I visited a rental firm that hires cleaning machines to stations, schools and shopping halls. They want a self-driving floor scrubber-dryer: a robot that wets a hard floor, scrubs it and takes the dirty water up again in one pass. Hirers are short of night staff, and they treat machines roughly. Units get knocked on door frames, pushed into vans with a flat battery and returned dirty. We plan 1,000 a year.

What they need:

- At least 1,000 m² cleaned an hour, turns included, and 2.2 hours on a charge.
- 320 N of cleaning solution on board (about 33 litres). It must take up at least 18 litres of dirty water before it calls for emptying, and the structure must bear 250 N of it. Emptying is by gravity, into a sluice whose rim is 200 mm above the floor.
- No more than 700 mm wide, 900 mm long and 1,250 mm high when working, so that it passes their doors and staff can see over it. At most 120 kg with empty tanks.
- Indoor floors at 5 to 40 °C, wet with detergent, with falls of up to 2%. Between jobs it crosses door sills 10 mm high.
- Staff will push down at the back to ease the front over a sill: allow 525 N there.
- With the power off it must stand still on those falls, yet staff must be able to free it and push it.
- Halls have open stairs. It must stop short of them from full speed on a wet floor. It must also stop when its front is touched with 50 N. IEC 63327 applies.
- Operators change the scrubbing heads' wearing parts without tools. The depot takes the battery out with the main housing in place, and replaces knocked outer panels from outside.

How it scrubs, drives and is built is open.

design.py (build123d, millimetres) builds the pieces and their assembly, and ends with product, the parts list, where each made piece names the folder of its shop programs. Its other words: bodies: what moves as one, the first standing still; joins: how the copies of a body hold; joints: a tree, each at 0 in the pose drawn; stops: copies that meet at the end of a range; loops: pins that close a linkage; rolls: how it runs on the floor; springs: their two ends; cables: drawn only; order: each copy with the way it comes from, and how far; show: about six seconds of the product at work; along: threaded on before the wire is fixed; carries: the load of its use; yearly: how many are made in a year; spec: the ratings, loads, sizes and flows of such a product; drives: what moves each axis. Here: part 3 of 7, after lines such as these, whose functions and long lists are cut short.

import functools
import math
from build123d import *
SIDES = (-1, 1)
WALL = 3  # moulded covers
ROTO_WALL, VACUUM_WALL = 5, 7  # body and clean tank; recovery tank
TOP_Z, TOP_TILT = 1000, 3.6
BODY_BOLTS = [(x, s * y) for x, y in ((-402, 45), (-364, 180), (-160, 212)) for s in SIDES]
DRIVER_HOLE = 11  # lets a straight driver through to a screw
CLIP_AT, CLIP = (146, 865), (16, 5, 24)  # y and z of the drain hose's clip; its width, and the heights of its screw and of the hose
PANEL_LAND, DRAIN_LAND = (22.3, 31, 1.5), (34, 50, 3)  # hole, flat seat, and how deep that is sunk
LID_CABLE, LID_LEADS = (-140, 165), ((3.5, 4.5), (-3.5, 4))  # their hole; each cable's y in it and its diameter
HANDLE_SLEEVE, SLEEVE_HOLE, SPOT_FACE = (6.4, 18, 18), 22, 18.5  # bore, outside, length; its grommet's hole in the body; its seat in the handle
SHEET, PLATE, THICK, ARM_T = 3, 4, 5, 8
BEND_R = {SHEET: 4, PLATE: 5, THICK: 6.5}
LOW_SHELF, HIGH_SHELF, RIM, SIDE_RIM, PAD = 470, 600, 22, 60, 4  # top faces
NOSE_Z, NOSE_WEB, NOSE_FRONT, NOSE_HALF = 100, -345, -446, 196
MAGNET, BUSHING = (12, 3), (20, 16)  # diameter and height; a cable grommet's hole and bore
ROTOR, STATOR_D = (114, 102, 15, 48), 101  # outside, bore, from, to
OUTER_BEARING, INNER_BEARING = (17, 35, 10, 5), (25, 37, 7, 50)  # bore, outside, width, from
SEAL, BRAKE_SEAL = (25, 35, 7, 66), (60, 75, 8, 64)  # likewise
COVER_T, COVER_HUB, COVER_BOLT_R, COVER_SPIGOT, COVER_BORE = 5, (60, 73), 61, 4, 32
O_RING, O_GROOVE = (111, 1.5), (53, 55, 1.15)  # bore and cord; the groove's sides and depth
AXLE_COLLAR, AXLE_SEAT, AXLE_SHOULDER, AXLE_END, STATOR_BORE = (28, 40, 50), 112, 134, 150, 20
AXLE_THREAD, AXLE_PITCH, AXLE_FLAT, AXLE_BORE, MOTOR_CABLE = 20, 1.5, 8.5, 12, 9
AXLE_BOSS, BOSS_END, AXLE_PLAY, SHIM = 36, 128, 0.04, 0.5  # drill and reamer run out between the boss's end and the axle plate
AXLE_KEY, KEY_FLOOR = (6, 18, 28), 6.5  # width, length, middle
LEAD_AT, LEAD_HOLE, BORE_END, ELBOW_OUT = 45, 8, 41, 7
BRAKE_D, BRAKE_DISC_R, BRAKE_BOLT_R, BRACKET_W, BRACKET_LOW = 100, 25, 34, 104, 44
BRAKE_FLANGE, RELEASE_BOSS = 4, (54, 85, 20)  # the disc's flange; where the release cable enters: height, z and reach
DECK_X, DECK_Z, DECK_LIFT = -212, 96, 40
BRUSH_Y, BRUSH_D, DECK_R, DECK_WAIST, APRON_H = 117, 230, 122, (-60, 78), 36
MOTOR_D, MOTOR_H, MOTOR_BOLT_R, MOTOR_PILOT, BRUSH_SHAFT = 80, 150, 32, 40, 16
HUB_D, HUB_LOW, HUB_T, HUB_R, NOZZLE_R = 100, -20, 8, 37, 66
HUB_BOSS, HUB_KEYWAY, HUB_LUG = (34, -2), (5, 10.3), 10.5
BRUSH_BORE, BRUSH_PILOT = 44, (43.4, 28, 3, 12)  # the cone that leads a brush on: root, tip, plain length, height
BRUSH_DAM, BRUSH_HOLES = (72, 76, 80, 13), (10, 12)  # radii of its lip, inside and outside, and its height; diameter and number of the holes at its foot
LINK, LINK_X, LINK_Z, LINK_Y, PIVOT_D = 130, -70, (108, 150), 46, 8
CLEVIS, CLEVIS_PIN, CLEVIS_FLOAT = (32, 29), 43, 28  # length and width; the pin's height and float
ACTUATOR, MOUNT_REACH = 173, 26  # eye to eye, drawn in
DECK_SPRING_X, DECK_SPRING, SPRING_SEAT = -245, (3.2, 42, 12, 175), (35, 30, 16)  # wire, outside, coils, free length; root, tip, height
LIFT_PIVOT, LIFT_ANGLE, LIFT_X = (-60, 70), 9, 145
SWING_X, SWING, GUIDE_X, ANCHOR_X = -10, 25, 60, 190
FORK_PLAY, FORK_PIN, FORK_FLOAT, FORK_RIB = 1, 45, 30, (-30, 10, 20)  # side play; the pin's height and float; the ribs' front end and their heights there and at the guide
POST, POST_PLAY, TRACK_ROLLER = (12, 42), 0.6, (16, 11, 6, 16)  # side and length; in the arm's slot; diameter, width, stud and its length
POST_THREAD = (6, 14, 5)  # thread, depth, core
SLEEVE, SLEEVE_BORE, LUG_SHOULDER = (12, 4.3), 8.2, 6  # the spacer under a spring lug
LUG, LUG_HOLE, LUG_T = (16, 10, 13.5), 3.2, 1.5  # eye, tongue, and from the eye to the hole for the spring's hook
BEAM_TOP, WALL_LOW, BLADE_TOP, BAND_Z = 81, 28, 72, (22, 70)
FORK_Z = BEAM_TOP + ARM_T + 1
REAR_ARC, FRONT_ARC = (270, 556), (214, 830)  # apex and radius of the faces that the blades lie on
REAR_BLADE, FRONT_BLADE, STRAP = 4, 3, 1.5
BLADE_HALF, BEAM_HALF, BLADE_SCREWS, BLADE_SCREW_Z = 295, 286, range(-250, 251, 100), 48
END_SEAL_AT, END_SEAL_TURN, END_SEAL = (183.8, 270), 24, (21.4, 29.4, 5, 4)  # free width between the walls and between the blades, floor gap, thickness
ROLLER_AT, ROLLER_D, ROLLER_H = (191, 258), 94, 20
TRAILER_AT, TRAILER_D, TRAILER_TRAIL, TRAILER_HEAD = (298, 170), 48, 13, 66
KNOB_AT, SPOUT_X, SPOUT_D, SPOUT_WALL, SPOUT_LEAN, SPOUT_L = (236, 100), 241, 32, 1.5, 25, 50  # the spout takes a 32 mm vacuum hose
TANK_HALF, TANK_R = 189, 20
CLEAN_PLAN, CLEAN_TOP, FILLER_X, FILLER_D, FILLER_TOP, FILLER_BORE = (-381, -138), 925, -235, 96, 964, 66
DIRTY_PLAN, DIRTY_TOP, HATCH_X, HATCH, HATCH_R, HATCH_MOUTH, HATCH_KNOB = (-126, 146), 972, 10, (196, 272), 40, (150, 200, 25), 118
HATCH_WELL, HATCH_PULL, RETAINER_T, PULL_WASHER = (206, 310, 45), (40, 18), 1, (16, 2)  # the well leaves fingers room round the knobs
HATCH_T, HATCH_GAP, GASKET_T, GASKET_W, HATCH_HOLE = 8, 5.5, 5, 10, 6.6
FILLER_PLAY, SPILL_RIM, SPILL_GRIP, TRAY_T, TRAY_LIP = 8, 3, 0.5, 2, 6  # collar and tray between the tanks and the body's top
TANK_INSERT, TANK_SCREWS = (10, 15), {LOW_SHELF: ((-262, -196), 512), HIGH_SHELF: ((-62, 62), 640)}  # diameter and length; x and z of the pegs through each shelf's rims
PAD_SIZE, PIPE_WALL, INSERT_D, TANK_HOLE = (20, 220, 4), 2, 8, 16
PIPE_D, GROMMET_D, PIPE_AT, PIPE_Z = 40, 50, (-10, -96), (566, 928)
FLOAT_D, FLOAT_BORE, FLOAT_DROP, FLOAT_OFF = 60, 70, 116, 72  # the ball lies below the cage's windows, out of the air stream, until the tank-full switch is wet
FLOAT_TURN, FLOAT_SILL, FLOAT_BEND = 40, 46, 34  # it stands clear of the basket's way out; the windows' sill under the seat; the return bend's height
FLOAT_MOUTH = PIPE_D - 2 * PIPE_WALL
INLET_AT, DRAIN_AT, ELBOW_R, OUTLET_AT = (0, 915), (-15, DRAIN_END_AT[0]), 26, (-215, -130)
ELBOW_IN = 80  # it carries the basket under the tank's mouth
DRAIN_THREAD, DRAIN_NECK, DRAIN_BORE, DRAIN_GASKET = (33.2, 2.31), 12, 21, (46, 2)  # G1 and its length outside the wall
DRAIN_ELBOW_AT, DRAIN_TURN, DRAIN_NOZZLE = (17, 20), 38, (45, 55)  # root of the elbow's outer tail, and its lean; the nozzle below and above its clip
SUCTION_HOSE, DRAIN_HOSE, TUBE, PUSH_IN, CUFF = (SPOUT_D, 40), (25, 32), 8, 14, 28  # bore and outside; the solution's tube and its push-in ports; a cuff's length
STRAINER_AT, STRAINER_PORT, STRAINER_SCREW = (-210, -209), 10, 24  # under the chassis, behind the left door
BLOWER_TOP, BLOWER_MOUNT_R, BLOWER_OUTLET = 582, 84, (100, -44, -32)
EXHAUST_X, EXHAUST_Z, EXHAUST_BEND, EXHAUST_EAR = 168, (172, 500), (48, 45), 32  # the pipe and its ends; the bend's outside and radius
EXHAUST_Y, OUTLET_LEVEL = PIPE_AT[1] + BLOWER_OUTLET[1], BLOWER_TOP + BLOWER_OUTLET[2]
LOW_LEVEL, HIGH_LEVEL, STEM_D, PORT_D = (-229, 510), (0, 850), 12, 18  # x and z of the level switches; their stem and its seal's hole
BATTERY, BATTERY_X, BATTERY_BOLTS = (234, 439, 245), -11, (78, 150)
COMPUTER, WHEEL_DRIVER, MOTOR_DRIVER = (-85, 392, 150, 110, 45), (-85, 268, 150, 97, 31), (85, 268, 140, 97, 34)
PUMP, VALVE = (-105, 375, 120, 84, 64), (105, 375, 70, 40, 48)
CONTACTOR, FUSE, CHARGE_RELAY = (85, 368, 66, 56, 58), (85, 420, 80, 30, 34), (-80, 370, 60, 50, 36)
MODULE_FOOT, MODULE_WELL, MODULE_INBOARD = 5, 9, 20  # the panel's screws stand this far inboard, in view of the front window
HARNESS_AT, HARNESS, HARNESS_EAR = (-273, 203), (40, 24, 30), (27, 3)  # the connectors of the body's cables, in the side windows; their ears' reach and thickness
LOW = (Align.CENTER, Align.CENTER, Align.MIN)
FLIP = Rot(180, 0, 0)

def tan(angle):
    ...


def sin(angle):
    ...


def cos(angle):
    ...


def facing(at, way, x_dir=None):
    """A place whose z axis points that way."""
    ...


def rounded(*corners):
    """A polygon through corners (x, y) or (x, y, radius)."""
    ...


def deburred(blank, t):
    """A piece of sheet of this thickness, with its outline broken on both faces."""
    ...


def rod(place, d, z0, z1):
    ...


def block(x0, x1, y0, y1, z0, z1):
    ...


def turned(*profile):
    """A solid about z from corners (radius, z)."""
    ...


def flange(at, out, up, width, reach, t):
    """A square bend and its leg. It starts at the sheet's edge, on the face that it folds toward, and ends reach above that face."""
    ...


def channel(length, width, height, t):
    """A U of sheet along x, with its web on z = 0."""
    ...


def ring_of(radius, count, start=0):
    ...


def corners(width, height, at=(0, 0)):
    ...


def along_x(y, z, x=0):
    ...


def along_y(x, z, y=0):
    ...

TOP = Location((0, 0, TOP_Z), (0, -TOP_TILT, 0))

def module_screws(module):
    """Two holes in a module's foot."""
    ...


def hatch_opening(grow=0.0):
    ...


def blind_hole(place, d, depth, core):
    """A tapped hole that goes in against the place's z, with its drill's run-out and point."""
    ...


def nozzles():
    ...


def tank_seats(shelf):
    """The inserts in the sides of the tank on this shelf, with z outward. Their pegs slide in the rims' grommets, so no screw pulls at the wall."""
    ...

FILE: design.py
@functools.cache
def make_stator():
    _, _, z0, z1 = ROTOR
    bore, hub_from = STATOR_BORE / 2 + 0.015, OUTER_BEARING[2] + OUTER_BEARING[3] + SHIM + 0.3
    with BuildPart() as stator:
        add(turned((bore, hub_from), (17, hub_from + 1), (17, 24), (30, 24), (30, z0), (STATOR_D / 2, z0), (STATOR_D / 2, z1), (30, z1), (30, 32), (17, 32), (17, AXLE_COLLAR[1]), (bore, AXLE_COLLAR[1])))
        with BuildSketch(Plane.XY.offset(z0 - 3)):  # the coils' ends
            with PolarLocations(40, 18):
                RectangleRounded(15, 10.5, 3)
        extrude(amount=z1 - z0 + 6)
        add(block(0, bore + 2.8, -AXLE_KEY[0] / 2, AXLE_KEY[0] / 2, 0, 60), mode=Mode.SUBTRACT)
    return stator.part


@functools.cache
def make_magnet_ring():
    outer, bore, z0, z1 = ROTOR
    with BuildPart() as ring:
        add(ring_piece(bore, outer - 0.06, z0, z1))
        with BuildSketch(Plane.XY.offset(z0)):
            with PolarLocations(bore / 2, 20):
                Rectangle(5, 1.5)
        extrude(amount=z1 - z0, mode=Mode.SUBTRACT)
    return ring.part


@functools.cache
def ring_piece(bore, outer, z0, z1):
    return turned((bore / 2, z0), (outer / 2, z0), (outer / 2, z1), (bore / 2, z1))


@functools.cache
def make_encoder_reader():
    with BuildPart() as reader:
        add(block(-29, -21, -6, 6, 32, ROTOR[3]))
    return reader.part


@functools.cache
def make_brake_disc():
    """The brake's splined hub, on which its friction disc floats inside the housing."""
    hub, end = COVER_HUB
    with BuildPart() as disc:
        add(turned((14, end), (hub / 2 - 1, end), (hub / 2 - 1, end + BRAKE_FLANGE), (20, end + BRAKE_FLANGE), (20, end + 22), (19, end + 23), (14, end + 23)))
        add([rod(Pos(*at), 4.5, end, end + BRAKE_FLANGE) for at in ring_of(BRAKE_DISC_R, 3)], mode=Mode.SUBTRACT)
    return disc.part


@functools.cache
def make_brake_magnet():
    """Coil, springs, armature and release lever in a shut housing. It is piloted on the axle, and its seal runs on the cover's hub."""
    (hub, seat, width, face), end, bore, (high, z, reach) = BRAKE_SEAL, COVER_HUB[1], INNER_BEARING[0] / 2 + 0.03, RELEASE_BOSS
    with BuildPart() as magnet:
        add(turned((seat / 2, face), (BRAKE_D / 2, face), (BRAKE_D / 2, AXLE_SEAT - 2), (BRAKE_D / 2 - 2, AXLE_SEAT), (bore, AXLE_SEAT), (bore, end + 25), (bore + 1, end + 24), (20.3, end + 24), (20.3, end + 9),
                   (hub / 2 + 1, end + 9), (hub / 2 + 1, face + width), (seat / 2, face + width)))
        add([rod(along_y(high, z), 12, -reach, reach), block(high - 10, high, -reach, reach, z - 4, z + 4)])
        add([rod(Pos(*at), 5, AXLE_SEAT - 10, AXLE_SEAT) for at in ring_of(BRAKE_BOLT_R, 3)], mode=Mode.SUBTRACT)
    return magnet.part


@functools.cache
def make_cable_seal():
    """An elbow on the axle's end, which turns the motor's cable upward."""
    with BuildPart() as seal:
        add([rod(Location(), AXLE_BORE + 0.9, -6, 0), rod(Location(), 14, 0, ELBOW_OUT + 7), rod(along_x(0, ELBOW_OUT), 13, 0, 16)])
        add([rod(Location(), MOTOR_CABLE + 0.5, -6, ELBOW_OUT + 5.5), rod(along_x(0, ELBOW_OUT), MOTOR_CABLE, 0, 16)], mode=Mode.SUBTRACT)
    return seal.part


@functools.cache
def make_cover_ring():
    """An O-ring, drawn round: groove and drum squeeze it by a fifth."""
    with BuildPart() as ring:
        Torus(sum(O_RING) / 2, O_RING[1] / 2)
    return ring.part


# ---------------------------------------------------------------- brush deck

def deck_outline(inset=0.0):
    with BuildSketch() as outline:
        with Locations(*[(0, s * BRUSH_Y) for s in SIDES]):
            Circle(DECK_R - inset)
        with Locations((sum(DECK_WAIST) / 2, 0)):
            Rectangle(DECK_WAIST[1] - DECK_WAIST[0] - 2 * inset, 2 * BRUSH_Y)
        fillet([v for v in outline.vertices() if abs(v.Y) < BRUSH_Y / 1.5], 12 + inset)
    return outline.sketch.face()


def apron_screws():
    return [((DECK_R - 11) * cos(a), s * (BRUSH_Y + (DECK_R - 11) * sin(a))) for s in SIDES for a in (-15, 40, 125, 195)]


def deck_driver_holes():
    """Under the body's rear screws."""
    return [(x - DECK_X, y) for x, y in BODY_BOLTS if x > NOSE_WEB]


@functools.cache
def make_deck_plate():
    with BuildPart() as plate:
        with BuildSketch():
            add(deck_outline())
            for d, places in ((MOTOR_PILOT + 0.3, [(0, s * BRUSH_Y) for s in SIDES]), (6.6, [(x, y + s * BRUSH_Y) for s in SIDES for x, y in ring_of(MOTOR_BOLT_R, 4)] + [(DECK_SPRING_X - DECK_X, 0)]),
                              (4, apron_screws()), (10, nozzles()), (DRIVER_HOLE - 2, deck_driver_holes())):
                with Locations(*places):
                    Circle(d / 2, mode=Mode.SUBTRACT)
        extrude(amount=PLATE)
    return plate.part


@functools.cache
def make_deck_apron():
    with BuildPart() as apron:
        extrude(deck_outline(), APRON_H, dir=(0, 0, -1))
        extrude(Pos(0, 0, -WALL) * deck_outline(WALL), APRON_H, dir=(0, 0, -1), mode=Mode.SUBTRACT)
        extrude(deck_outline(19), APRON_H, dir=(0, 0, -1), mode=Mode.SUBTRACT)
        add([rod(Pos(*at), d, -WALL, 0) for d, row in ((4.5, apron_screws()), (DRIVER_HOLE - 2, deck_driver_holes())) for at in row], mode=Mode.SUBTRACT)
    return apron.part


@functools.cache
def make_deck_bracket():
    pins = [z + DECK_LIFT / 2 - DECK_Z - PLATE for z in LINK_Z]
    with BuildPart() as bracket:
        add(channel(32, 2 * LINK_Y, pins[1] + 11, PLATE))
        with BuildSketch(Plane.XZ):
            add(rounded((-16, -1), (16, -1), (16, pins[1] + 11, 10), (-16, pins[1] + 11, 10)))
            with Locations(*[(0, z) for z in pins]):
                Circle(3, mode=Mode.SUBTRACT)
        extrude(amount=LINK_Y, both=True, mode=Mode.INTERSECT)
    return bracket.part


@functools.cache
def make_deck_link():
    with BuildPart() as link:
        with BuildSketch():
            with Locations((LINK / 2, 0)):
                SlotCenterToCenter(LINK, 22)
            with Locations((0, 0), (LINK, 0)):
                Circle(PIVOT_D / 2 + 1, mode=Mode.SUBTRACT)
        extrude(amount=PLATE / 2, both=True)
    return link.part


@functools.cache
def make_spring_seat():
    root, tip, height = SPRING_SEAT
    return turned((3, 0), (root / 2, 0), (root / 2, height / 2), (tip / 2, height), (3, height))


@functools.cache
def make_brush_hub():
    with BuildPart() as hub:
        boss, top = HUB_BOSS
        add(turned((BRUSH_SHAFT / 2, HUB_LOW), (HUB_D / 2, HUB_LOW), (HUB_D / 2, HUB_LOW + HUB_T), (boss / 2, HUB_LOW + HUB_T), (boss / 2, top), (BRUSH_SHAFT / 2 + 0.5, top), (BRUSH_SHAFT / 2, top - 0.5)))
        add(block(0, HUB_KEYWAY[1], -HUB_KEYWAY[0] / 2, HUB_KEYWAY[0] / 2, HUB_LOW, 0), mode=Mode.SUBTRACT)
        add([rod(Pos(*at), HUB_LUG, HUB_LOW, 0) for at in ring_of(HUB_R, 3)], mode=Mode.SUBTRACT)  # for the brush's three lugs
        add([rod(Pos(*at), MAGNET[0] + 0.1, HUB_LOW, HUB_LOW + MAGNET[1]) for at in ring_of(HUB_R, 3, 60)], mode=Mode.SUBTRACT)
    return hub.part


@functools.cache
def make_brush_pilot():
    """It holds the hub on its shaft, and centres a brush that is pushed up blind."""
    root, tip, plain, height = BRUSH_PILOT
    return turned((3.2, 0), (root / 2, 0), (root / 2, plain), (tip / 2, height), (3.2, height))


@functools.cache
def make_brush_ring():
    """The steel ring in the brush's back, which the hub's magnets hold."""
    with BuildPart() as ring:
        add(ring_piece(2 * HUB_R - 20, 2 * HUB_R + 20, HUB_LOW - 2, HUB_LOW))
        add([rod(Pos(*at), 10, HUB_LOW - 2, HUB_LOW) for at in ring_of(HUB_R, 3)], mode=Mode.SUBTRACT)
    return ring.part


@functools.cache
def make_brush():
    """The solution is flung against the dam on its back, and runs down through the holes among the tufts."""
    back, tips, (lip, inside, outside, high), (d, count) = HUB_LOW - 14, DECK_LIFT - DECK_Z, BRUSH_DAM, BRUSH_HOLES
    dam = [(inside, HUB_LOW), (inside, HUB_LOW + high - 2), (lip, HUB_LOW + high - 2), (lip, HUB_LOW + high), (outside, HUB_LOW + high, 1.5), (outside, HUB_LOW)]
    with BuildPart() as brush:
        add(turned((BRUSH_BORE / 2, HUB_LOW), *dam, (BRUSH_D / 2 - 4, HUB_LOW - 4), (BRUSH_D / 2 - 4, back), (BRUSH_BORE / 2, back)))
        add([Pos(*at, HUB_LOW) * turned((0, 0), (5, 0), (5, HUB_T - 3), (2.5, HUB_T), (0, HUB_T)) for at in ring_of(HUB_R, 3)])  # lugs with a lead-in
        add([rod(Pos(*at), d, back, HUB_LOW) for at in ring_of(inside - d / 2 - 0.5, count)], mode=Mode.SUBTRACT)
        add(make_brush_ring(), mode=Mode.SUBTRACT)
        with BuildSketch(Plane.XY.offset(back)):  # rows of tufts
            with PolarLocations(BRUSH_D / 2 - 16, 30):
                Rectangle(32, 11)
            with PolarLocations(50, 15):
                Rectangle(16, 11)
        extrude(amount=tips - back)
    return brush.part


@functools.cache
def make_brush_motor():
    with BuildPart() as motor:
        add(turned((10.2, 1), (MOTOR_PILOT / 2, 1), (MOTOR_PILOT / 2, PLATE), (MOTOR_D / 2, PLATE), (MOTOR_D / 2, 62), (MOTOR_D / 2 - 2, 62), (MOTOR_D / 2 - 2, MOTOR_H - 8), (MOTOR_D / 2, MOTOR_H - 8),
                   (MOTOR_D / 2, MOTOR_H, 3), (0, MOTOR_H), (0, 40.2), (10.2, 40.2)))
        add([rod(Pos(*at), 6, PLATE, PLATE + 13) for at in ring_of(MOTOR_BOLT_R, 4)], mode=Mode.SUBTRACT)
    return motor.part


@functools.cache
def make_brush_shaft():
    end = HUB_LOW + 0.5
    with BuildPart() as shaft:
        add(turned((3, end), (BRUSH_SHAFT / 2 - 0.5, end), (BRUSH_SHAFT / 2 - 0.01, end + 0.5), (BRUSH_SHAFT / 2 - 0.01, -2), (10, -2), (10, 40), (0, 40), (0, end + 16), (3, end + 16)))
        add(block(4.5, BRUSH_SHAFT / 2 + 2, -2.49, 2.49, end + 2, -4))  # its key
    return shaft.part


@functools.cache
def make_actuator_case():
    """The upper eye is the origin, and the rod comes out along -z."""
    with BuildPart() as case:
        with BuildSketch(Plane.XY.offset(-44)):
            with Locations((0, 20)):
                RectangleRounded(36, 76, 14)
        extrude(amount=26)
        add([rod(Location(), 28, -140, -44), rod(Pos(0, 39), 35, -104, -44), block(-10, 10, -11, 11, -18, 0), rod(along_y(0, 0), 20, -11, 11)])
        add([rod(Location(), 16.2, -140, -49.8), rod(along_y(0, 0), PIVOT_D + 2, -12, 12)], mode=Mode.SUBTRACT)
    return case.part


@functools.cache
def make_actuator_rod():
    with BuildPart() as ram:
        add([rod(Location(), 16, -ACTUATOR, -50), rod(along_y(0, -ACTUATOR), 20, -11, 11)])
        add(rod(along_y(0, -ACTUATOR), PIVOT_D + 2, -12, 12), mode=Mode.SUBTRACT)
    return ram.part

# ---------------------------------------------------------------- squeegee

@functools.cache
def make_lift_fork():
    (x, z), r = LIFT_PIVOT, BEND_R[PLATE]
    inside = LINK_Y + FORK_PLAY + FLANGED_BUSH_T
    flat, start, end = inside - r, x + 22, SWING_X + 16
    with BuildPart() as fork:
        with BuildSketch(Plane.XY.offset(FORK_Z)):
            add(rounded((start, -flat), (end + 20, -flat, 20), (LIFT_X + 23, -23, 8), (LIFT_X + 23, 23, 8), (end + 20, flat, 20), (start, flat)))
            with Locations((SWING_X, 0)):
                Circle(3, mode=Mode.SUBTRACT)
            with Locations((GUIDE_X, 0)):
                Rectangle(POST[0] + 0.2, POST[0] + 0.2, mode=Mode.SUBTRACT)
        extrude(amount=PLATE)
        for side in SIDES:
            add(flange(((start + end) / 2, side * flat, FORK_Z), (0, side, 0), (0, 0, -1), end - start, FORK_Z - z + 10, PLATE))
            with BuildSketch(Plane.XZ.offset(-side * (inside + PLATE / 2))):
                add(rounded((x - 11, z - 10, 9), (start, z - 10), (start, z + 10), (x - 11, z + 10, 9)))
                with Locations(LIFT_PIVOT):
                    Circle(PIVOT_D / 2 + 1, mode=Mode.SUBTRACT)
            extrude(amount=PLATE / 2, both=True)
    return fork.part


@functools.cache
def make_fork_rib():
    """Two of them stiffen the fork and take the actuator's eye. Their slot lets the squeegee follow sills and ramps."""
    (front, low, high), half, top = FORK_RIB, CLEVIS[0] / 2, FORK_PIN + 10
    with BuildPart() as rib:
        with BuildSketch(Plane.XZ):
            add(rounded((front, 0), (LIFT_X + half, 0), (LIFT_X + half, top, 8), (LIFT_X - half, top, 8), (LIFT_X - 2 * half, high, 15), (GUIDE_X, high, 40), (front, low, 4)))
            with Locations((LIFT_X, FORK_PIN - FORK_FLOAT / 2)):
                SlotCenterToCenter(FORK_FLOAT, PIVOT_D + 0.2, rotation=90, mode=Mode.SUBTRACT)
        extrude(amount=SHEET / 2, both=True)
    return rib.part


def swing_slot():
    """The fork's post passes through it, and its ends stop the swing."""
    half, reach = POST[0] / 2, GUIDE_X - SWING_X
    apex = SWING_X - half / sin(SWING)
    with BuildSketch() as slot:
        with Locations((SWING_X, 0)):
            Circle(reach + half + 2 * POST_PLAY)
            Circle(reach - half - POST_PLAY, mode=Mode.SUBTRACT)
        add(rounded((apex, 0), (apex + 2 * reach, -2 * reach * tan(SWING)), (apex + 2 * reach, 2 * reach * tan(SWING))), mode=Mode.INTERSECT)
        fillet([v for v in slot.vertices() if abs(v.Y) > half], POST_PLAY)
    return slot.sketch.face()


@functools.cache
def make_swing_arm():
    x, y = KNOB_AT
    half = [(SWING_X - 22, 20, 16), (SWING_X + 22, 22, 20), (GUIDE_X - 16, 53, 15), (GUIDE_X + 4, 53, 15), (GUIDE_X + 26, 44, 30), (135, 44, 40), (x - 16, y + 18, 10), (x + 16, y + 18, 8), (x + 20, 30, 5), (SPOUT_X - 34, 30, 20)]
    with BuildPart() as arm:
        with BuildSketch(Plane.XY.offset(BEAM_TOP)):
            add(rounded(*half, *[(a, -b, r) for a, b, r in reversed(half)]))
            with Locations((SWING_X, 0)):
                Circle(PIVOT_D / 2 + 1, mode=Mode.SUBTRACT)
            add(swing_slot(), mode=Mode.SUBTRACT)
            with Locations((ANCHOR_X, 0)):
                Rectangle(POST[0] + 0.2, POST[0] + 0.2, mode=Mode.SUBTRACT)
            with Locations((x + 20, -y), (x + 20, y)):  # open to the rear: a beam that snags pulls out with its knobs
                SlotCenterToCenter(40, 9, mode=Mode.SUBTRACT)
        extrude(amount=ARM_T)
    return arm.part


@functools.cache
def make_guide_sleeve():  # keeps a spring lug up against its post
    return ring_piece(SLEEVE_BORE, SLEEVE[0], 0, SLEEVE[1])


POST_LOW = FORK_Z + PLATE - POST[1]
TRACK_HEIGHT = BEAM_TOP - TRACK_ROLLER[0] / 2 - POST_LOW


@functools.cache
def make_spring_post():
    """One is welded into the fork and one into the arm, with the centring spring between their feet. The fork's carries the track roller."""
    side, length = POST
    with BuildPart() as bar:
        Box(side, side, length, align=LOW)
        add([blind_hole(FLIP, *POST_THREAD), rod(along_x(0, TRACK_HEIGHT), TRACK_ROLLER[2] + 0.1, -side, side)], mode=Mode.SUBTRACT)
    return bar.part


@functools.cache
def make_track_stud():
    """Its collar lies against the post on z = 0, and its shank points to -z."""
    _, width, d, length = TRACK_ROLLER
    return turned((0, -length), (d / 2, -length), (d / 2, 0), (6, 0), (6, 0.55), (4, 0.55), (4, width + 0.65), (6, width + 0.65), (6, width + 1.2), (0, width + 1.2))


@functools.cache
def make_track_roller():
    """It runs under the swing arm and carries the raised squeegee."""
    d, width, _, _ = TRACK_ROLLER
    return turned((4.03, 0.6), (d / 2, 0.6, 0.5), (d / 2, width + 0.6, 0.5), (4.03, width + 0.6))


@functools.cache
def make_spring_lug():
    """It swivels on a screw's shoulder, and takes a hook of the centring spring."""
    eye, tongue, reach = LUG
    with BuildPart() as lug:
        with BuildSketch():
            Circle(eye / 2)
            with Locations((reach / 2, 0)):
                SlotCenterToCenter(reach, tongue)
            Circle(SLEEVE_BORE / 2, mode=Mode.SUBTRACT)
            with Locations((reach, 0)):
                Circle(LUG_HOLE / 2, mode=Mode.SUBTRACT)
        extrude(amount=LUG_T)
    return lug.part


def arc_angle(arc, y):
    return math.degrees(math.asin(y / arc[1]))


def arc_place(arc, y, out, z=BLADE_SCREW_Z):
    """A place on a squeegee arc, out from its face, with z to the rear."""
    a = arc_angle(arc, y)
    return facing((arc[0] - arc[1] + (arc[1] + out) * cos(a), (arc[1] + out) * sin(a), z), (cos(a), sin(a), 0))


def arc_strip(arc, out, thick, half, z0, z1, hole):
    """A rolled strip that starts out from the arc's face, with the holes of the blades' screws."""
    (apex, radius), a = arc, arc_angle(arc, half)
    with BuildPart() as strip:
        with BuildSketch(Plane(origin=(apex - radius, 0, 0), x_dir=(cos(a), -sin(a), 0), z_dir=(-sin(a), -cos(a), 0))):
            with Locations((radius + out, z0)):
                Rectangle(thick, z1 - z0, align=Align.MIN)
        revolve(axis=Axis((apex - radius, 0, 0), (0, 0, 1)), revolution_arc=2 * a)
        add([rod(arc_place(arc, y, out), hole, -1, thick + 1) for y in BLADE_SCREWS], mode=Mode.SUBTRACT)
    return strip.part


# Each strip: arc, out from its face, thickness, half span, from z, to z, hole
STRIPS = {
    "rear wall": (REAR_ARC, -PLATE, PLATE, BEAM_HALF - 6, WALL_LOW, BEAM_TOP - PLATE, 4),
    "front wall": (FRONT_ARC, 0, PLATE, BEAM_HALF - 6, WALL_LOW, BEAM_TOP - PLATE, 4),
    "rear blade": (REAR_ARC, 0, REAR_BLADE, BLADE_HALF, 0, BLADE_TOP, 4.5),
    "front blade": (FRONT_ARC, -FRONT_BLADE, FRONT_BLADE, BLADE_HALF, 0, BLADE_TOP, 4.5),
    "rear band": (REAR_ARC, REAR_BLADE, STRAP, BEAM_HALF, *BAND_Z, 4.5),
    "front band": (FRONT_ARC, -FRONT_BLADE - STRAP, STRAP, BEAM_HALF, WALL_LOW, BAND_Z[1], 4.5),
}
BLADE_NOTCHES, NOTCH = (-240, -160, -80, 0, 80, 160, 240), (6, 9)  # let the water in


@functools.cache
def make_rear_wall():
    return deburred(arc_strip(*STRIPS["rear wall"]), PLATE)


@functools.cache
def make_front_wall():
    return arc_strip(*STRIPS["front wall"])


@functools.cache
def make_rear_blade():
    return arc_strip(*STRIPS["rear blade"])


@functools.cache
def make_front_blade():
    with BuildPart() as blade:
        add(arc_strip(*STRIPS["front blade"]))
        for y in BLADE_NOTCHES:
            with Locations(Pos(arc_place(FRONT_ARC, y, 0, 0).position) * Rot(0, 0, arc_angle(FRONT_ARC, y))):
                Box(12, NOTCH[0], 2 * NOTCH[1], mode=Mode.SUBTRACT)
    return blade.part


@functools.cache
def make_rear_band():
    return deburred(arc_strip(*STRIPS["rear band"]), STRAP)


@functools.cache
def make_front_band():
    return deburred(arc_strip(*STRIPS["front band"]), STRAP)


def end_seal_outline():
    narrow, wide, gap, _ = END_SEAL
    half = [(wide / 2, gap), (wide / 2, WALL_LOW), (narrow / 2, WALL_LOW), (narrow / 2, BEAM_TOP - PLATE)]
    return half + [(-x, y) for x, y in reversed(half)]


@functools.cache
def make_end_seal():
    """Drawn at its free width. It shuts an end of the suction channel, so that the air rushes in by the front blade's notches."""
    with BuildPart() as seal:
        with BuildSketch():
            add(rounded(*end_seal_outline()))
        extrude(amount=END_SEAL[3])
    return seal.part


@functools.cache
def squeegee_beam_blank():
    (rear, rear_r), (front, front_r), (x, y) = REAR_ARC, FRONT_ARC, TRAILER_AT
    with BuildPart() as beam:
        with BuildSketch(Plane.XY.offset(BEAM_TOP - PLATE)) as outline:
            with Locations((rear - rear_r, 0)):
                Circle(rear_r + 6)
            with Locations((front - front_r, 0)):
                Circle(front_r - 6, mode=Mode.SUBTRACT)
            with Locations((rear, 0)):
                Rectangle(300, 2 * BEAM_HALF, mode=Mode.INTERSECT)
            fillet([v for v in outline.vertices() if abs(v.Y) > BEAM_HALF - 1], 4)
            for side in SIDES:  # the castors' ears
                add(rounded((x - 70, side * (y - 24)), (x + 14, side * (y - 14), 11), (x + 14, side * (y + 14), 11), (x - 70, side * (y + 24))))
            for d, (a, b) in ((8, TRAILER_AT), (8, ROLLER_AT), (9, KNOB_AT)):
                with Locations((a, -b), (a, b)):
                    Circle(d / 2, mode=Mode.SUBTRACT)
            with Locations((SPOUT_X, 0)):
                Circle(SPOUT_D / 2 - 2, mode=Mode.SUBTRACT)
        extrude(amount=PLATE)
    return beam.part


@functools.cache
def make_squeegee_beam():
    return deburred(squeegee_beam_blank(), PLATE)


SPOUT = Pos(SPOUT_X, 0, BEAM_TOP) * Rot(0, -SPOUT_LEAN, 0)


@functools.cache
def make_suction_spout():
    with BuildPart() as spout:
        add(ring_piece(SPOUT_D - 2 * SPOUT_WALL, SPOUT_D, -20, SPOUT_L))
        split(bisect_by=Plane(origin=(0, 0, 0), z_dir=(sin(SPOUT_LEAN), 0, cos(SPOUT_LEAN))))
    return spout.part


@functools.cache
def make_guard_roller():
    r, h = ROLLER_D / 2, ROLLER_H
    return turned((5.28, 0), (8.5, 0), (8.7, 8), (27, 8, 1), (27.3, 0), (30.3, 0), (30.6, h - WALL, 1), (r - WALL - 0.3, h - WALL, 1), (r - WALL, 0), (r, 0), (r - 0.35, h, 3.5), (27.6, h, 2), (27.3, 11, 1.5), (8.6, 11, 0.5),
                  (8.5, 14.5), (5.1, 14.5))


@functools.cache
def castor_fork(d, width, trail, height, race, sheet):
    """A castor's pressed fork: it swivels about z under z = 0, and its axle trails along +x."""
    axle = d / 2 - height
    with BuildPart() as fork:
        with BuildSketch(Plane.XY.offset(-race / 6 - 0.2)):
            Circle(race / 2)
            Rectangle(race * 0.6, width + 3 + 2 * sheet)
        extrude(amount=-sheet)
        for side in SIDES:
            with BuildSketch(Plane.XZ.offset(side * (width + 3 + sheet) / 2)):
                top = -race / 6 - 0.2 - sheet / 2
                add(rounded((-race * 0.3, top), (race * 0.3, top), (trail + d / 7, axle - d / 7, d / 9), (trail - d / 6, axle - d / 7, d / 9)))
            extrude(amount=sheet / 2, both=True)
        add([rod(along_y(trail, axle), 6, -width / 2 - 4, width / 2 + 4)] + [rod(along_y(trail, axle, s * (width / 2 + 2.5 + sheet)), 9, -1, 1) for s in SIDES])
        add(rod(Location(), 10.2, -race / 6 - sheet - 1, 0), mode=Mode.SUBTRACT)
    return fork.part


@functools.cache
def castor_wheel(d, width):
    return turned((3.05, -width / 2 - 1), (7, -width / 2 - 1), (7, -width / 4), (d / 3, -width / 4), (d / 3, -width / 2), (d / 2, -width / 2, width / 4), (d / 2, width / 2, width / 4), (d / 3, width / 2), (d / 3, width / 4),
                  (7, width / 4), (7, width / 2 + 1), (3.05, width / 2 + 1))


def castor_race(race, sheet):
    low = -race / 6 - 0.4 - sheet
    return turned((0, 0), (race / 2, 0, 1), (race / 2, -race / 6), (5, -race / 6), (5, low), (7.5, low), (7.5, low - 2), (0, low - 2))


@functools.cache
def make_castor_stem():
    with BuildPart() as stem:
        add([castor_race(28, 2), rod(Location(), 8, 0, 36)])
    return stem.part


@functools.cache
def star_knob(d, height, thread, stud=0):
    """With a stud along -z, or else with a blind thread."""
    with BuildPart() as knob:
        with BuildSketch(Plane.XY.offset(height / 2)):
            Circle(d / 2)
            with PolarLocations(d * 0.62, 6):
                Circle(d * 0.2, mode=Mode.SUBTRACT)
        extrude(amount=height / 2)
        chamfer(knob.edges().group_by(Axis.Z)[-1], d / 20)
        Cylinder(d * 0.3, height / 2, align=LOW)
        add(rod(Location(), thread, -stud, 0)) if stud else add(rod(Location(), thread, 0, height - 5), mode=Mode.SUBTRACT)
    return knob.part


# ---------------------------------------------------------------- water and air

LEVELS = [facing((x, -TANK_HALF, z), (0, -1, 0), (1, 0, 0)) for x, z in (LOW_LEVEL, HIGH_LEVEL)]
OUTLET = facing((*OUTLET_AT, LOW_SHELF + PAD), (0, 0, -1))


def tank_outline(sizes, front_r, rear_r, inset):
    front, rear, half = sizes[0] + inset, sizes[1] - inset, TANK_HALF - inset
    return rounded((front, -half, front_r - inset), (rear, -half, rear_r - inset), (rear, half, rear_r - inset), (front, half, front_r - inset))


def insert_pockets(shelf, inset):
    """Pins in the mould form blind pockets for the heat-set inserts, so that no hole goes through the wet wall."""
    wall = inset and inset + 0.5  # the pins gather more melt
    r, end = TANK_INSERT[0] / 2 + wall, -TANK_INSERT[1] - 1.5 - wall
    return [at * turned((0, 1), (r, 1), (r, end, 1 + wall), (0, end)) for at in tank_seats(shelf)]


@functools.cache
def clean_tank_skin(inset=0.0):
    with BuildPart() as skin:
        extrude(Pos(0, 0, LOW_SHELF + PAD + inset) * tank_outline(CLEAN_PLAN, 105, 30, inset), CLEAN_TOP - LOW_SHELF - PAD - 2 * inset)
        fillet(skin.edges().group_by(Axis.Z)[0] + skin.edges().group_by(Axis.Z)[-1], TANK_R - inset)
        add(rod(Pos(FILLER_X, 0), FILLER_D - 2 * inset, CLEAN_TOP - 10, FILLER_TOP - inset))
        neck = skin.edges().filter_by(GeomType.CIRCLE).filter_by(lambda e: abs(e.radius - FILLER_D / 2 + inset) < 0.01).sort_by(Axis.Z)
        fillet(neck[-1], 8 - inset)
        fillet(skin.edges().sort_by_distance(neck[0] @ 0.5)[0], 6 + inset)
        add(insert_pockets(LOW_SHELF, inset), mode=Mode.SUBTRACT)
    return skin.part


@functools.cache
def make_clean_tank():
    with BuildPart() as tank:
        add(clean_tank_skin())
        add(clean_tank_skin(ROTO_WALL), mode=Mode.SUBTRACT)
        add([rod(Pos(FILLER_X, 0, FILLER_TOP), FILLER_BORE, -8, 1), rod(OUTLET, PORT_D, -8, 1), rod(LEVELS[0], PORT_D, -8, 1)], mode=Mode.SUBTRACT)
    return tank.part


@functools.cache
def recovery_tank_skin(inset=0.0):
    with BuildPart() as skin:
        extrude(Pos(0, 0, HIGH_SHELF + PAD + inset) * tank_outline(DIRTY_PLAN, 30, 70, inset), DIRTY_TOP - HIGH_SHELF - PAD - 2 * inset)
        fillet(skin.edges().group_by(Axis.Z)[0] + skin.edges().group_by(Axis.Z)[-1], TANK_R - inset)
        add(insert_pockets(HIGH_SHELF, inset), mode=Mode.SUBTRACT)
    return skin.part


INLET = facing((DIRTY_PLAN[1], *INLET_AT), (1, 0, 0), (0, 0, -1))
DRAIN, PIPE_PORT = (facing((*at, HIGH_SHELF + PAD), (0, 0, -1)) for at in (DRAIN_AT, PIPE_AT))
HATCH_TOP = Pos(HATCH_X, 0, DIRTY_TOP)
HATCH_BARREL = VACUUM_WALL + HATCH_GAP - RETAINER_T


def hatch_mouth(grow=0.0):
    length, width, r = HATCH_MOUTH
    with BuildSketch() as mouth:
        RectangleRounded(length + 2 * grow, width + 2 * grow, r + grow)
    return mouth.sketch.face()


@functools.cache
def make_recovery_tank():
    with BuildPart() as tank:
        add(recovery_tank_skin())
        add(recovery_tank_skin(VACUUM_WALL), mode=Mode.SUBTRACT)
        extrude(HATCH_TOP * hatch_mouth(), -8, mode=Mode.SUBTRACT)
        add([rod(port, GROMMET_D, -8, 1) for port in (INLET, PIPE_PORT)] + [rod(DRAIN, DRAIN_LAND[0], -8, 1)], mode=Mode.SUBTRACT)
        add([rod(HATCH_TOP * Pos(0, s * HATCH_KNOB), INSERT_D, -8, 1) for s in SIDES] + [rod(LEVELS[1], PORT_D, -8, 1)], mode=Mode.SUBTRACT)
    return tank.part


@functools.cache
def make_hatch_gasket():
    """Drawn at its free thickness: the knobs draw the cover down on the inserts, which squeezes it by 30%."""
    with BuildPart() as gasket:
        with BuildSketch():
            add(hatch_mouth(GASKET_W))
            add(hatch_mouth(), mode=Mode.SUBTRACT)
        extrude(amount=GASKET_T)
    return gasket.part


@functools.cache
def make_hatch_cover():
    with BuildPart() as cover:
        with BuildSketch():
            RectangleRounded(*HATCH, HATCH_R)
            with Locations((0, -HATCH_KNOB), (0, 0), (0, HATCH_KNOB)):
                Circle(HATCH_HOLE / 2, mode=Mode.SUBTRACT)
        extrude(amount=HATCH_T)
    return cover.part


@functools.cache
def make_hatch_pull():
    r, height = HATCH_PULL[0] / 2, HATCH_PULL[1]
    return turned((3, 0), (9, 0), (7, height - 6, 3), (r, height - 5, 2), (r, height, 2.5), (0, height), (0, height - 5), (3, height - 5))


@functools.cache
def make_filler_cap():
    r = FILLER_BORE / 2
    return turned((1, 3), (1, 0), (r - 4, 0), (r - 4, -10), (r - 1.5, -10), (r + 0.7, -7), (r + 0.7, 0), (r + 8, 0), (r + 8, 3), (12, 3), (12, 13), (9, 13), (9, 3))  # vented, with a grip


SPILL_TOP = Plane(TOP).offset(SPILL_RIM)  # collar and tray end above the body's top, so what brims over runs off outside


def collar_faces():
    """Corners (radius, z) of the filler collar's inside and outside, from below."""
    neck, hole = FILLER_D / 2 - SPILL_GRIP, FILLER_D / 2 + FILLER_PLAY + SPILL_GRIP
    low, flare = CLEAN_TOP + 13, FILLER_TOP - 8
    return [[(r0, low), (r0, flare), (r1, flare + 10), (r1, TOP_Z)] for r0, r1 in ((neck, hole - WALL), (neck + WALL, hole))]


@functools.cache
def make_filler_collar():
    """Drawn at its free size. It grips the tank's neck and seals in the body's hole, at whatever height the two mouldings meet."""
    inside, outside = collar_faces()
    with BuildPart() as collar:
        add(Pos(FILLER_X, 0) * turned(*inside, *outside[::-1]))
        split(bisect_by=SPILL_TOP, keep=Keep.BOTTOM)
    return collar.part


def tray_inside():
    with BuildPart() as room:
        extrude(Pos(0, 0, DIRTY_TOP + TRAY_T) * hatch_opening(SPILL_GRIP - WALL), 60)
        extrude(HATCH_TOP * Pos(0, 0, -TRAY_LIP) * hatch_mouth(-TRAY_T), 60)
        add([rod(HATCH_TOP * Pos(0, s * HATCH_KNOB), INSERT_D, 0, 10) for s in SIDES])
    return room.part


@functools.cache
def make_hatch_tray():
    """Drawn at its free size. It seals in the body's opening, and leads rinsing water into the tank's mouth."""
    with BuildPart() as tray:
        extrude(Pos(0, 0, DIRTY_TOP) * hatch_opening(SPILL_GRIP), 50)
        extrude(HATCH_TOP * hatch_mouth(SPILL_GRIP / 2), -TRAY_LIP)
        add(tray_inside(), mode=Mode.SUBTRACT)
        split(bisect_by=SPILL_TOP, keep=Keep.BOTTOM)
    return tray.part


@functools.cache
def make_standpipe():
    return ring_piece(PIPE_D - 2 * PIPE_WALL, PIPE_D, *PIPE_Z)


@functools.cache
def make_exhaust_pipe():
    """It blows the damp air out under the chassis, ahead of the squeegee."""
    return ring_piece(PIPE_D - 2 * PIPE_WALL, PIPE_D, *EXHAUST_Z)


EXHAUST_ENDS = [facing((PIPE_AT[0] + BLOWER_OUTLET[0] - CUFF, EXHAUST_Y, OUTLET_LEVEL), (1, 0, 0), (0, 1, 0)), Pos(EXHAUST_X, EXHAUST_Y, EXHAUST_Z[1] - CUFF) * Rot(0, 0, 90)]


@functools.cache
def make_exhaust_bend():
    outer, radius = EXHAUST_BEND
    with BuildPart() as bend:
        with BuildLine():
            FilletPolyline(EXHAUST_ENDS[0].position, (EXHAUST_X, EXHAUST_Y, OUTLET_LEVEL), EXHAUST_ENDS[1].position, radius=radius)
        with BuildSketch(Plane(EXHAUST_ENDS[0])):
            Circle(outer / 2)
            Circle(PIPE_D / 2 - 0.3, mode=Mode.SUBTRACT)
        sweep()
    return bend.part


@functools.cache
def hose_cuff(bore, outer):
    """The moulded end of a hose, drawn at its free size."""
    return ring_piece(bore - 0.6, outer, 0, CUFF)


@functools.cache
def hose_clamp(d):
    """A worm-drive clamp, drawn up on a hose of this diameter; its worm lies toward +x."""
    with BuildPart() as clamp:
        add([ring_piece(d - 0.6, d + 1, 6, 15), block(d / 2, d / 2 + 7, -7, 7, 6, 15), rod(along_y(d / 2 + 3.5, 10.5), 6.5, 7, 13)])
    return clamp.part


@functools.cache
def make_pipe_seal():
    """Drawn at its free size: pipe and wall squeeze it by a sixth."""
    bore, seat = PIPE_D / 2 - 0.6, GROMMET_D / 2 + 0.4
    return turned((bore, 3), (seat + 4, 3), (seat + 4, 0), (seat, 0), (seat, -8), (seat - 2, -10), (bore, -10))


@functools.cache
def make_port_seal():
    """Drawn at its free size: stem and wall squeeze it by a seventh."""
    bore, seat = STEM_D / 2 - 0.3, PORT_D / 2 + 0.2
    return turned((bore, 2), (seat + 3, 2), (seat + 3, 0), (seat, 0), (seat, -7.2), (seat + 0.6, -7.2), (seat - 1, -10), (bore, -10))


@functools.cache
def make_drain_spigot():
    """A tank connector. Its flange lies on a gasket inside the tank, and its nut under the floor, which is z = 0."""
    r, bore, flange_r, seat = DRAIN_THREAD[0] / 2, DRAIN_BORE / 2, DRAIN_GASKET[0] / 2, -VACUUM_WALL - 0.8 * DRAIN_GASKET[1]
    return turned((bore, seat - 3), (flange_r - 2, seat - 3), (flange_r, seat - 2), (flange_r, seat), (r, seat), (r, DRAIN_NECK), *drain_tail(DRAIN_NECK))


def drain_tail(root):
    """Corners (radius, z) of a barbed tail for the drain hose."""
    r, end = DRAIN_HOSE[0] / 2, root + CUFF - 2
    return [(r, root), (r, end - 6), (r + 0.7, end - 6), (r - 0.5, end), (DRAIN_BORE / 2, end)]


DRAIN_TAIL = facing((DRAIN_ELBOW_AT[0], 0, DRAIN_ELBOW_AT[1]), (1, 0, 0), (0, 1, 0))


@functools.cache
def make_drain_elbow():
    """It leads the drain through the rear cover, whose land is z = 0. Its outer tail points along +x."""
    r, bore, (reach, height) = DRAIN_THREAD[0] / 2, DRAIN_BORE / 2, DRAIN_ELBOW_AT
    with BuildPart() as elbow:
        add(FLIP * turned((0, 0), (r, 0), (r, DRAIN_NECK), *drain_tail(DRAIN_NECK), (bore, 1), (0, 1)))
        add([rod(Location(), DRAIN_GASKET[0], 0, 3), turned((0, 3), (15, 3), (15, height + 15, 8), (0, height + 15))])
        add([rod(DRAIN_TAIL, 28, -reach, 0), DRAIN_TAIL * turned((bore, 0), *drain_tail(0))])
        add([rod(Location(), DRAIN_BORE, -2, height + bore + 0.5), rod(DRAIN_TAIL, DRAIN_BORE, -reach, 0)], mode=Mode.SUBTRACT)
    return elbow.part


@functools.cache
def make_drain_clip():
    """The nozzle lies in it along y."""
    (width, seat, axis), r = CLIP, DRAIN_HOSE[1] / 2
    with BuildPart() as clip:
        with BuildSketch(Plane.XZ):
            with Locations((0, axis)):
                Circle(r + 3)
            with Locations((0, axis / 4)):
                Rectangle(14, 6)
            with Locations((0, axis)):
                Circle(r + 0.05, mode=Mode.SUBTRACT)
                Rectangle(2 * r - 1.4, axis, align=(Align.CENTER, Align.MIN), mode=Mode.SUBTRACT)
        extrude(amount=width / 2, both=True)
        add(rod(Location(), 10.5, 0, seat))
        add([rod(Location(), 5.3, 0, seat), rod(Location(), 10, seat, axis)], mode=Mode.SUBTRACT)
    return clip.part


@functools.cache
def make_drain_nozzle():
    """The free end of the drain hose. It hangs in its clip with its mouth above the water, and is lowered over a sluice to empty the tank."""
    (bore, outer), (below, above), collar = DRAIN_HOSE, DRAIN_NOZZLE, CLIP[0] / 2
    return turned((bore / 2, -below), (outer / 2, -below), (outer / 2, collar), (outer / 2 + 4, collar), (outer / 2 + 4, collar + 4, 1), (outer / 2, collar + 4), (outer / 2, above, 1), (bore / 2, above))


@functools.cache
def plug_cap(bore, flange, depth, grip=True):
    """A rubber plug, drawn at its free size."""
    r = bore / 2 + 0.4
    top = [(6, 2), (6, 6), (8, 7), (8, 9, 1), (0, 9)] if grip else [(0, 2)]
    return turned((0, -depth), (r - 1.5, -depth), (r, 2 - depth), (r, 0), (flange / 2, 0), (flange / 2, 2), *top)


@functools.cache
def make_sleeve_grommet():
    """Drawn at its free size."""
    bore, seat = HANDLE_SLEEVE[1] / 2 - 0.2, SLEEVE_HOLE / 2 + 0.1
    return turned((bore, 1.2), (seat + 2, 1.2), (seat + 2, 0), (seat, 0), (seat, -ROTO_WALL - 0.3), (seat + 0.8, -ROTO_WALL - 0.3), (seat - 0.8, -ROTO_WALL - 3), (bore, -ROTO_WALL - 3))


@functools.cache
def make_lid_grommet():
    with BuildPart() as grommet:
        add(turned((0, 2.5), (13, 2.5, 1), (13, 0), (10.9, 0), (10.9, -ROTO_WALL), (11.6, -ROTO_WALL), (9.5, -ROTO_WALL - 3), (0, -ROTO_WALL - 3)))
        add([rod(Pos(0, y), d, -10, 3) for y, d in LID_LEADS], mode=Mode.SUBTRACT)
    return grommet.part


@functools.cache
def edge_trim(length, width, t):
    """A rubber U that lines an opening in a sheet, whose face is z = 0."""
    with BuildPart() as trim:
        for grow, z0, z1, mode in ((3, 0, 1, Mode.ADD), (0, -t, 0, Mode.ADD), (1.5, -t - 1, -t, Mode.ADD), (-2, -t - 1, 1, Mode.SUBTRACT)):
            with BuildSketch(Plane.XY.offset(z0)):
                SlotOverall(length + grow, width + grow) if length > width else Circle((width + grow) / 2)
            extrude(amount=z1 - z0, mode=mode)
    return trim.part


@functools.cache
def make_grommet():
    hole, bore = BUSHING[0] / 2, BUSHING[1] / 2
    return turned((bore, 2), (hole + 2, 2, 1), (hole + 2, 0), (hole, 0), (hole, -PLATE), (hole + 1, -PLATE), (hole - 0.5, -PLATE - 2), (bore, -PLATE - 2))


ELBOW_TAIL = facing((ELBOW_R + 4, 0, ELBOW_R + 6), (1, 0, 0), (0, 1, 0))


@functools.cache
def make_hose_elbow():
    """It goes into the tank along -z, and its spigot points along +x."""
    with BuildPart() as elbow:
        with BuildLine(Plane.XZ):
            FilletPolyline((0, -ELBOW_IN), (0, ELBOW_R + 6), (ELBOW_R + 4, ELBOW_R + 6), radius=ELBOW_R)
        with BuildSketch(Plane.XY.offset(-ELBOW_IN)):
            Circle(PIPE_D / 2)
            Circle(PIPE_D / 2 - 2.5, mode=Mode.SUBTRACT)
        sweep()
        tail = SUCTION_HOSE[0] / 2
        add(ELBOW_TAIL * turned((tail - 2, -2), (PIPE_D / 2 - 1, -2), (PIPE_D / 2 - 1, 0), (tail, 0), (tail, 25), (tail - 0.5, 26), (tail - 2, 26)))
        add(Pos(0, 0, -ELBOW_IN) * turned((PIPE_D / 2 - 1, 0), (PIPE_D / 2 - 0.2, 0), (PIPE_D / 2 + 0.5, 3), (PIPE_D / 2 - 1, 3)))  # the bead that the basket snaps over
    return elbow.part


FLOAT_AT = Pos(*PIPE_AT, PIPE_Z[1]) * Rot(0, 0, FLOAT_TURN) * Pos(0, FLOAT_OFF)


@functools.cache
def make_float_cage():
    """A return bend on the standpipe, whose mouth looks down on the ball. The air comes in above the ball, the water through the floor."""
    r, pipe, sill = FLOAT_BORE / 2, Pos(0, -FLOAT_OFF), -FLOAT_SILL
    with BuildPart() as cage:
        for width, z0, z1, mode in ((54, 0, FLOAT_BEND, Mode.ADD), (48, 3, FLOAT_BEND - 3, Mode.SUBTRACT)):
            with BuildSketch(Plane.XY.offset(z0)):
                with Locations((0, -FLOAT_OFF / 2)):
                    SlotCenterToCenter(FLOAT_OFF, width, rotation=90)
            extrude(amount=z1 - z0, mode=mode)
        add([pipe * ring_piece(PIPE_D + 0.1, PIPE_D + 6, -20, 0), turned((0, -FLOAT_DROP - 3), (r + 3, -FLOAT_DROP - 3), (r + 3, 3), (0, 3), (0, 0), (r, 0), (r, -FLOAT_DROP), (0, -FLOAT_DROP))])
        add([rod(pipe, FLOAT_MOUTH, 0, 3), rod(Location(), FLOAT_MOUTH, 0, 3), block(-r - 4, r + 4, -15, 15, sill, -8), block(-15, 15, -r - 4, r + 4, sill, -8)], mode=Mode.SUBTRACT)
        add([rod(Pos(*at), 6, -FLOAT_DROP - 3, -FLOAT_DROP) for at in ring_of(r - 10, 4)], mode=Mode.SUBTRACT)
    return cage.part


@functools.cache
def make_float_ball():
    with BuildPart() as ball:
        Sphere(FLOAT_D / 2)
    return ball.part


@functools.cache
def make_debris_basket():
    """In a frame on the elbow's inner end, where x is down. It is pushed 17 forward off the elbow, and lifted straight out by its bail."""
    with BuildPart() as basket:
        add([block(-30, 70, -40, 40, -48, 16), block(-52, -30, -40, 40, -22, -10)])
        add([block(-31, 69, -39, 39, -47, 15), block(-51, -30, -39, 39, -22, -10)], mode=Mode.SUBTRACT)
        add(rod(Location(), PIPE_D + 1.3, 3, 16))  # its slit collar
        add([rod(Location(), PIPE_D + 0.1, 3, 15), rod(Location(), PIPE_D + 1.2, 14, 17), block(-25, 25, -1, 1, 3, 14), block(-1, 1, -25, 25, 3, 14)], mode=Mode.SUBTRACT)
        add([block(68, 71, y - 2, y + 2, -42, 10) for y in range(-32, 33, 8)], mode=Mode.SUBTRACT)
    return basket.part


def barbed_stem():
    r = STEM_D / 2
    return [(r - 1, -14), (r + 0.6, -10.2), (r, -10.2), (r, 2)]


@functools.cache
def make_level_switch():
    return turned((0, -19), *barbed_stem(), (8.5, 2), (8.5, 8, 1), (0, 8))


def push_in(place):
    """The mouth of a push-in port for the solution's tube."""
    return rod(place, TUBE, -10, 0)


@functools.cache
def make_tank_outlet():
    return turned((3, -14), *barbed_stem(), (10, 2), (10, 8), (PUSH_IN / 2, 8), (PUSH_IN / 2, 28), (TUBE / 2, 28), (TUBE / 2, 18), (3, 18))


@functools.cache
def make_strainer():
    """Its cock shuts the tank off while the bowl is cleaned; with the bowl off and the cock open, the tank drains."""
    with BuildPart() as strainer:
        with BuildSketch():
            RectangleRounded(2 * STRAINER_SCREW + 10, 26, 4)
        extrude(amount=-22)
        add([turned((0, -22), (15, -22), (15, -28), (14, -28), (13, -66, 5), (0, -66)), rod(along_y(-STRAINER_PORT, -12), 8, -17, -13), block(-STRAINER_PORT - 3, STRAINER_PORT, -21, -17, -16, -8)])
        add([rod(Pos(s * STRAINER_PORT, 0), PUSH_IN, 0, 12) for s in SIDES])
        add([push_in(Pos(s * STRAINER_PORT, 0, 12)) for s in SIDES] + [rod(Pos(s * STRAINER_SCREW, 0), 4, -9, 0) for s in SIDES], mode=Mode.SUBTRACT)
    return strainer.part


@functools.cache
def make_blower():
    with BuildPart() as blower:
        add(turned((GROMMET_D / 2, 0), (70, 0, 4), (70, -58, 6), (44, -58), (44, -118, 6), (0, -118), (0, -30), (GROMMET_D / 2, -30)))
        end, y, z = BLOWER_OUTLET
        add(rod(along_x(y, z), PIPE_D, 0, end))
        add(rod(along_x(y, z), PIPE_D - 2 * PIPE_WALL, 0, end), mode=Mode.SUBTRACT)
        add(rod(Location(), 110, z - 8, z + 8), mode=Mode.SUBTRACT)  # the volute, from the eye to the outlet
        with BuildSketch():
            with PolarLocations(BLOWER_MOUNT_R - 8, 3, 60):
                SlotCenterToCenter(16, 18)
            with PolarLocations(BLOWER_MOUNT_R, 3, 60):
                Circle(2.25, mode=Mode.SUBTRACT)
        extrude(amount=-4)
    return blower.part


@functools.cache
def make_blower_mount():
    return turned((0, 9.5), (2, 9.5), (2, 15), (7.5, 15), (7.5, 0), (2, 0), (2, 5.5), (0, 5.5))


# ---------------------------------------------------------------- bought electrics and fittings

def module_case(sizes, *extras, fins=0, ports=()):
    """A bought unit on its foot, which is screwed down from the unit's own side."""
    width, height, depth = sizes[2:]
    with BuildPart() as case:
        with BuildSketch():
            RectangleRounded(width, height, 4)
        extrude(amount=MODULE_FOOT if extras else depth)
        if extras:
            add(extras)
        if fins:
            with Locations((0, 0, depth)):
                with GridLocations(width / (fins + 1), 1, fins, 1):
                    Box(5, height, 14, mode=Mode.SUBTRACT)
        add([rod(Pos(*at), d, z, depth) for at in module_screws(sizes) for d, z in ((4.5, 0), (MODULE_WELL, MODULE_FOOT))] + [push_in(at) for at in ports], mode=Mode.SUBTRACT)
    return case.part


@functools.cache
def make_computer():
    return module_case(COMPUTER, fins=13)


@functools.cache
def make_wheel_driver():
    return module_case(WHEEL_DRIVER, block(-66, 66, -40, 36, MODULE_FOOT, WHEEL_DRIVER[4]), *[block(x - 17, x + 17, 36, 47, MODULE_FOOT, 24) for x in (-44, 0, 44)])


@functools.cache
def make_motor_driver():
    return module_case(MOTOR_DRIVER, block(-62, 62, -40, 36, MODULE_FOOT, MOTOR_DRIVER[4]), *[block(x - 9, x + 9, 36, 47, MODULE_FOOT, 24) for x in (-55, -33, -11, 11, 33, 55)])


@functools.cache
def make_pump():
    return module_case(PUMP, rod(along_x(0, 34), 50, -60, 15), block(15, 58, -27, 27, MODULE_FOOT, PUMP[4]), rod(along_y(36, 40), PUSH_IN, -42, 42),
                       ports=[facing((36, s * 42, 40), (0, s, 0)) for s in SIDES])


@functools.cache
def make_water_valve():
    return module_case(VALVE, block(-18, 18, -14, 14, MODULE_FOOT, VALVE[4]), rod(along_y(0, 30), 28, 14, 44), rod(along_x(0, 36), PUSH_IN, 0, 36), *[rod(along_y(s * 10, 30), PUSH_IN, -30, 0) for s in SIDES],
                       ports=[along_x(0, 36, 36), *[facing((s * 10, -30, 30), (0, -1, 0)) for s in SIDES]])


@functools.cache
def make_contactor():
    return module_case(CONTACTOR, rod(Location(), 48, MODULE_FOOT, CONTACTOR[4] - 10), *[rod(Pos(s * 13, 0), 8, 40, CONTACTOR[4]) for s in SIDES])


@functools.cache
def make_fuse_holder():
    return module_case(FUSE, block(-20, 20, -12, 12, MODULE_FOOT, FUSE[4] - 6), rod(Pos(-10, 0), 6, MODULE_FOOT, FUSE[4]), *[rod(Pos(s * 29, -s * 4), 8, MODULE_FOOT, FUSE[4]) for s in SIDES])


@functools.cache
def make_charge_relay():
    return module_case(CHARGE_RELAY, block(-18, 18, -14, 14, MODULE_FOOT, CHARGE_RELAY[4] - 8), *[rod(Pos(s * 10, 0), 6, MODULE_FOOT, CHARGE_RELAY[4]) for s in SIDES])

@functools.cache
def make_battery():
    length, width, height = BATTERY
    with BuildPart() as battery:
        with BuildSketch():
            RectangleRounded(length, width, 10)
        extrude(amount=height - 12)
        add([rod(Pos(s * 50, 150), 18, height - 12, height) for s in SIDES] + [block(-45, 45, s * 190 - 7, s * 190 + 7, height - 12, height - 2) for s in SIDES])
        add([rod(Pos(*at), 6, 0, 12) for at in corners(2 * BATTERY_BOLTS[0], 2 * BATTERY_BOLTS[1])], mode=Mode.SUBTRACT)
    return battery.part


@functools.cache
def make_harness_socket():
    (length, width, height), (reach, t) = HARNESS, HARNESS_EAR
    with BuildPart() as socket:
        add(flat_unit(length, width, height))
        with BuildSketch():
            SlotCenterToCenter(2 * reach, 12)
            with Locations((-reach, 0), (reach, 0)):
                Circle(2.25, mode=Mode.SUBTRACT)
        extrude(amount=t)
        add(Pos(0, 0, height - 10) * flat_unit(length - 6, width - 6, 10), mode=Mode.SUBTRACT)
    return socket.part


@functools.cache
def make_harness_plug():
    length, width, height = HARNESS
    with BuildPart() as hood:
        add([Pos(0, 0, height - 10) * flat_unit(length - 6, width - 6, 10), Pos(0, 0, height) * flat_unit(length, width, height)])
    return hood.part
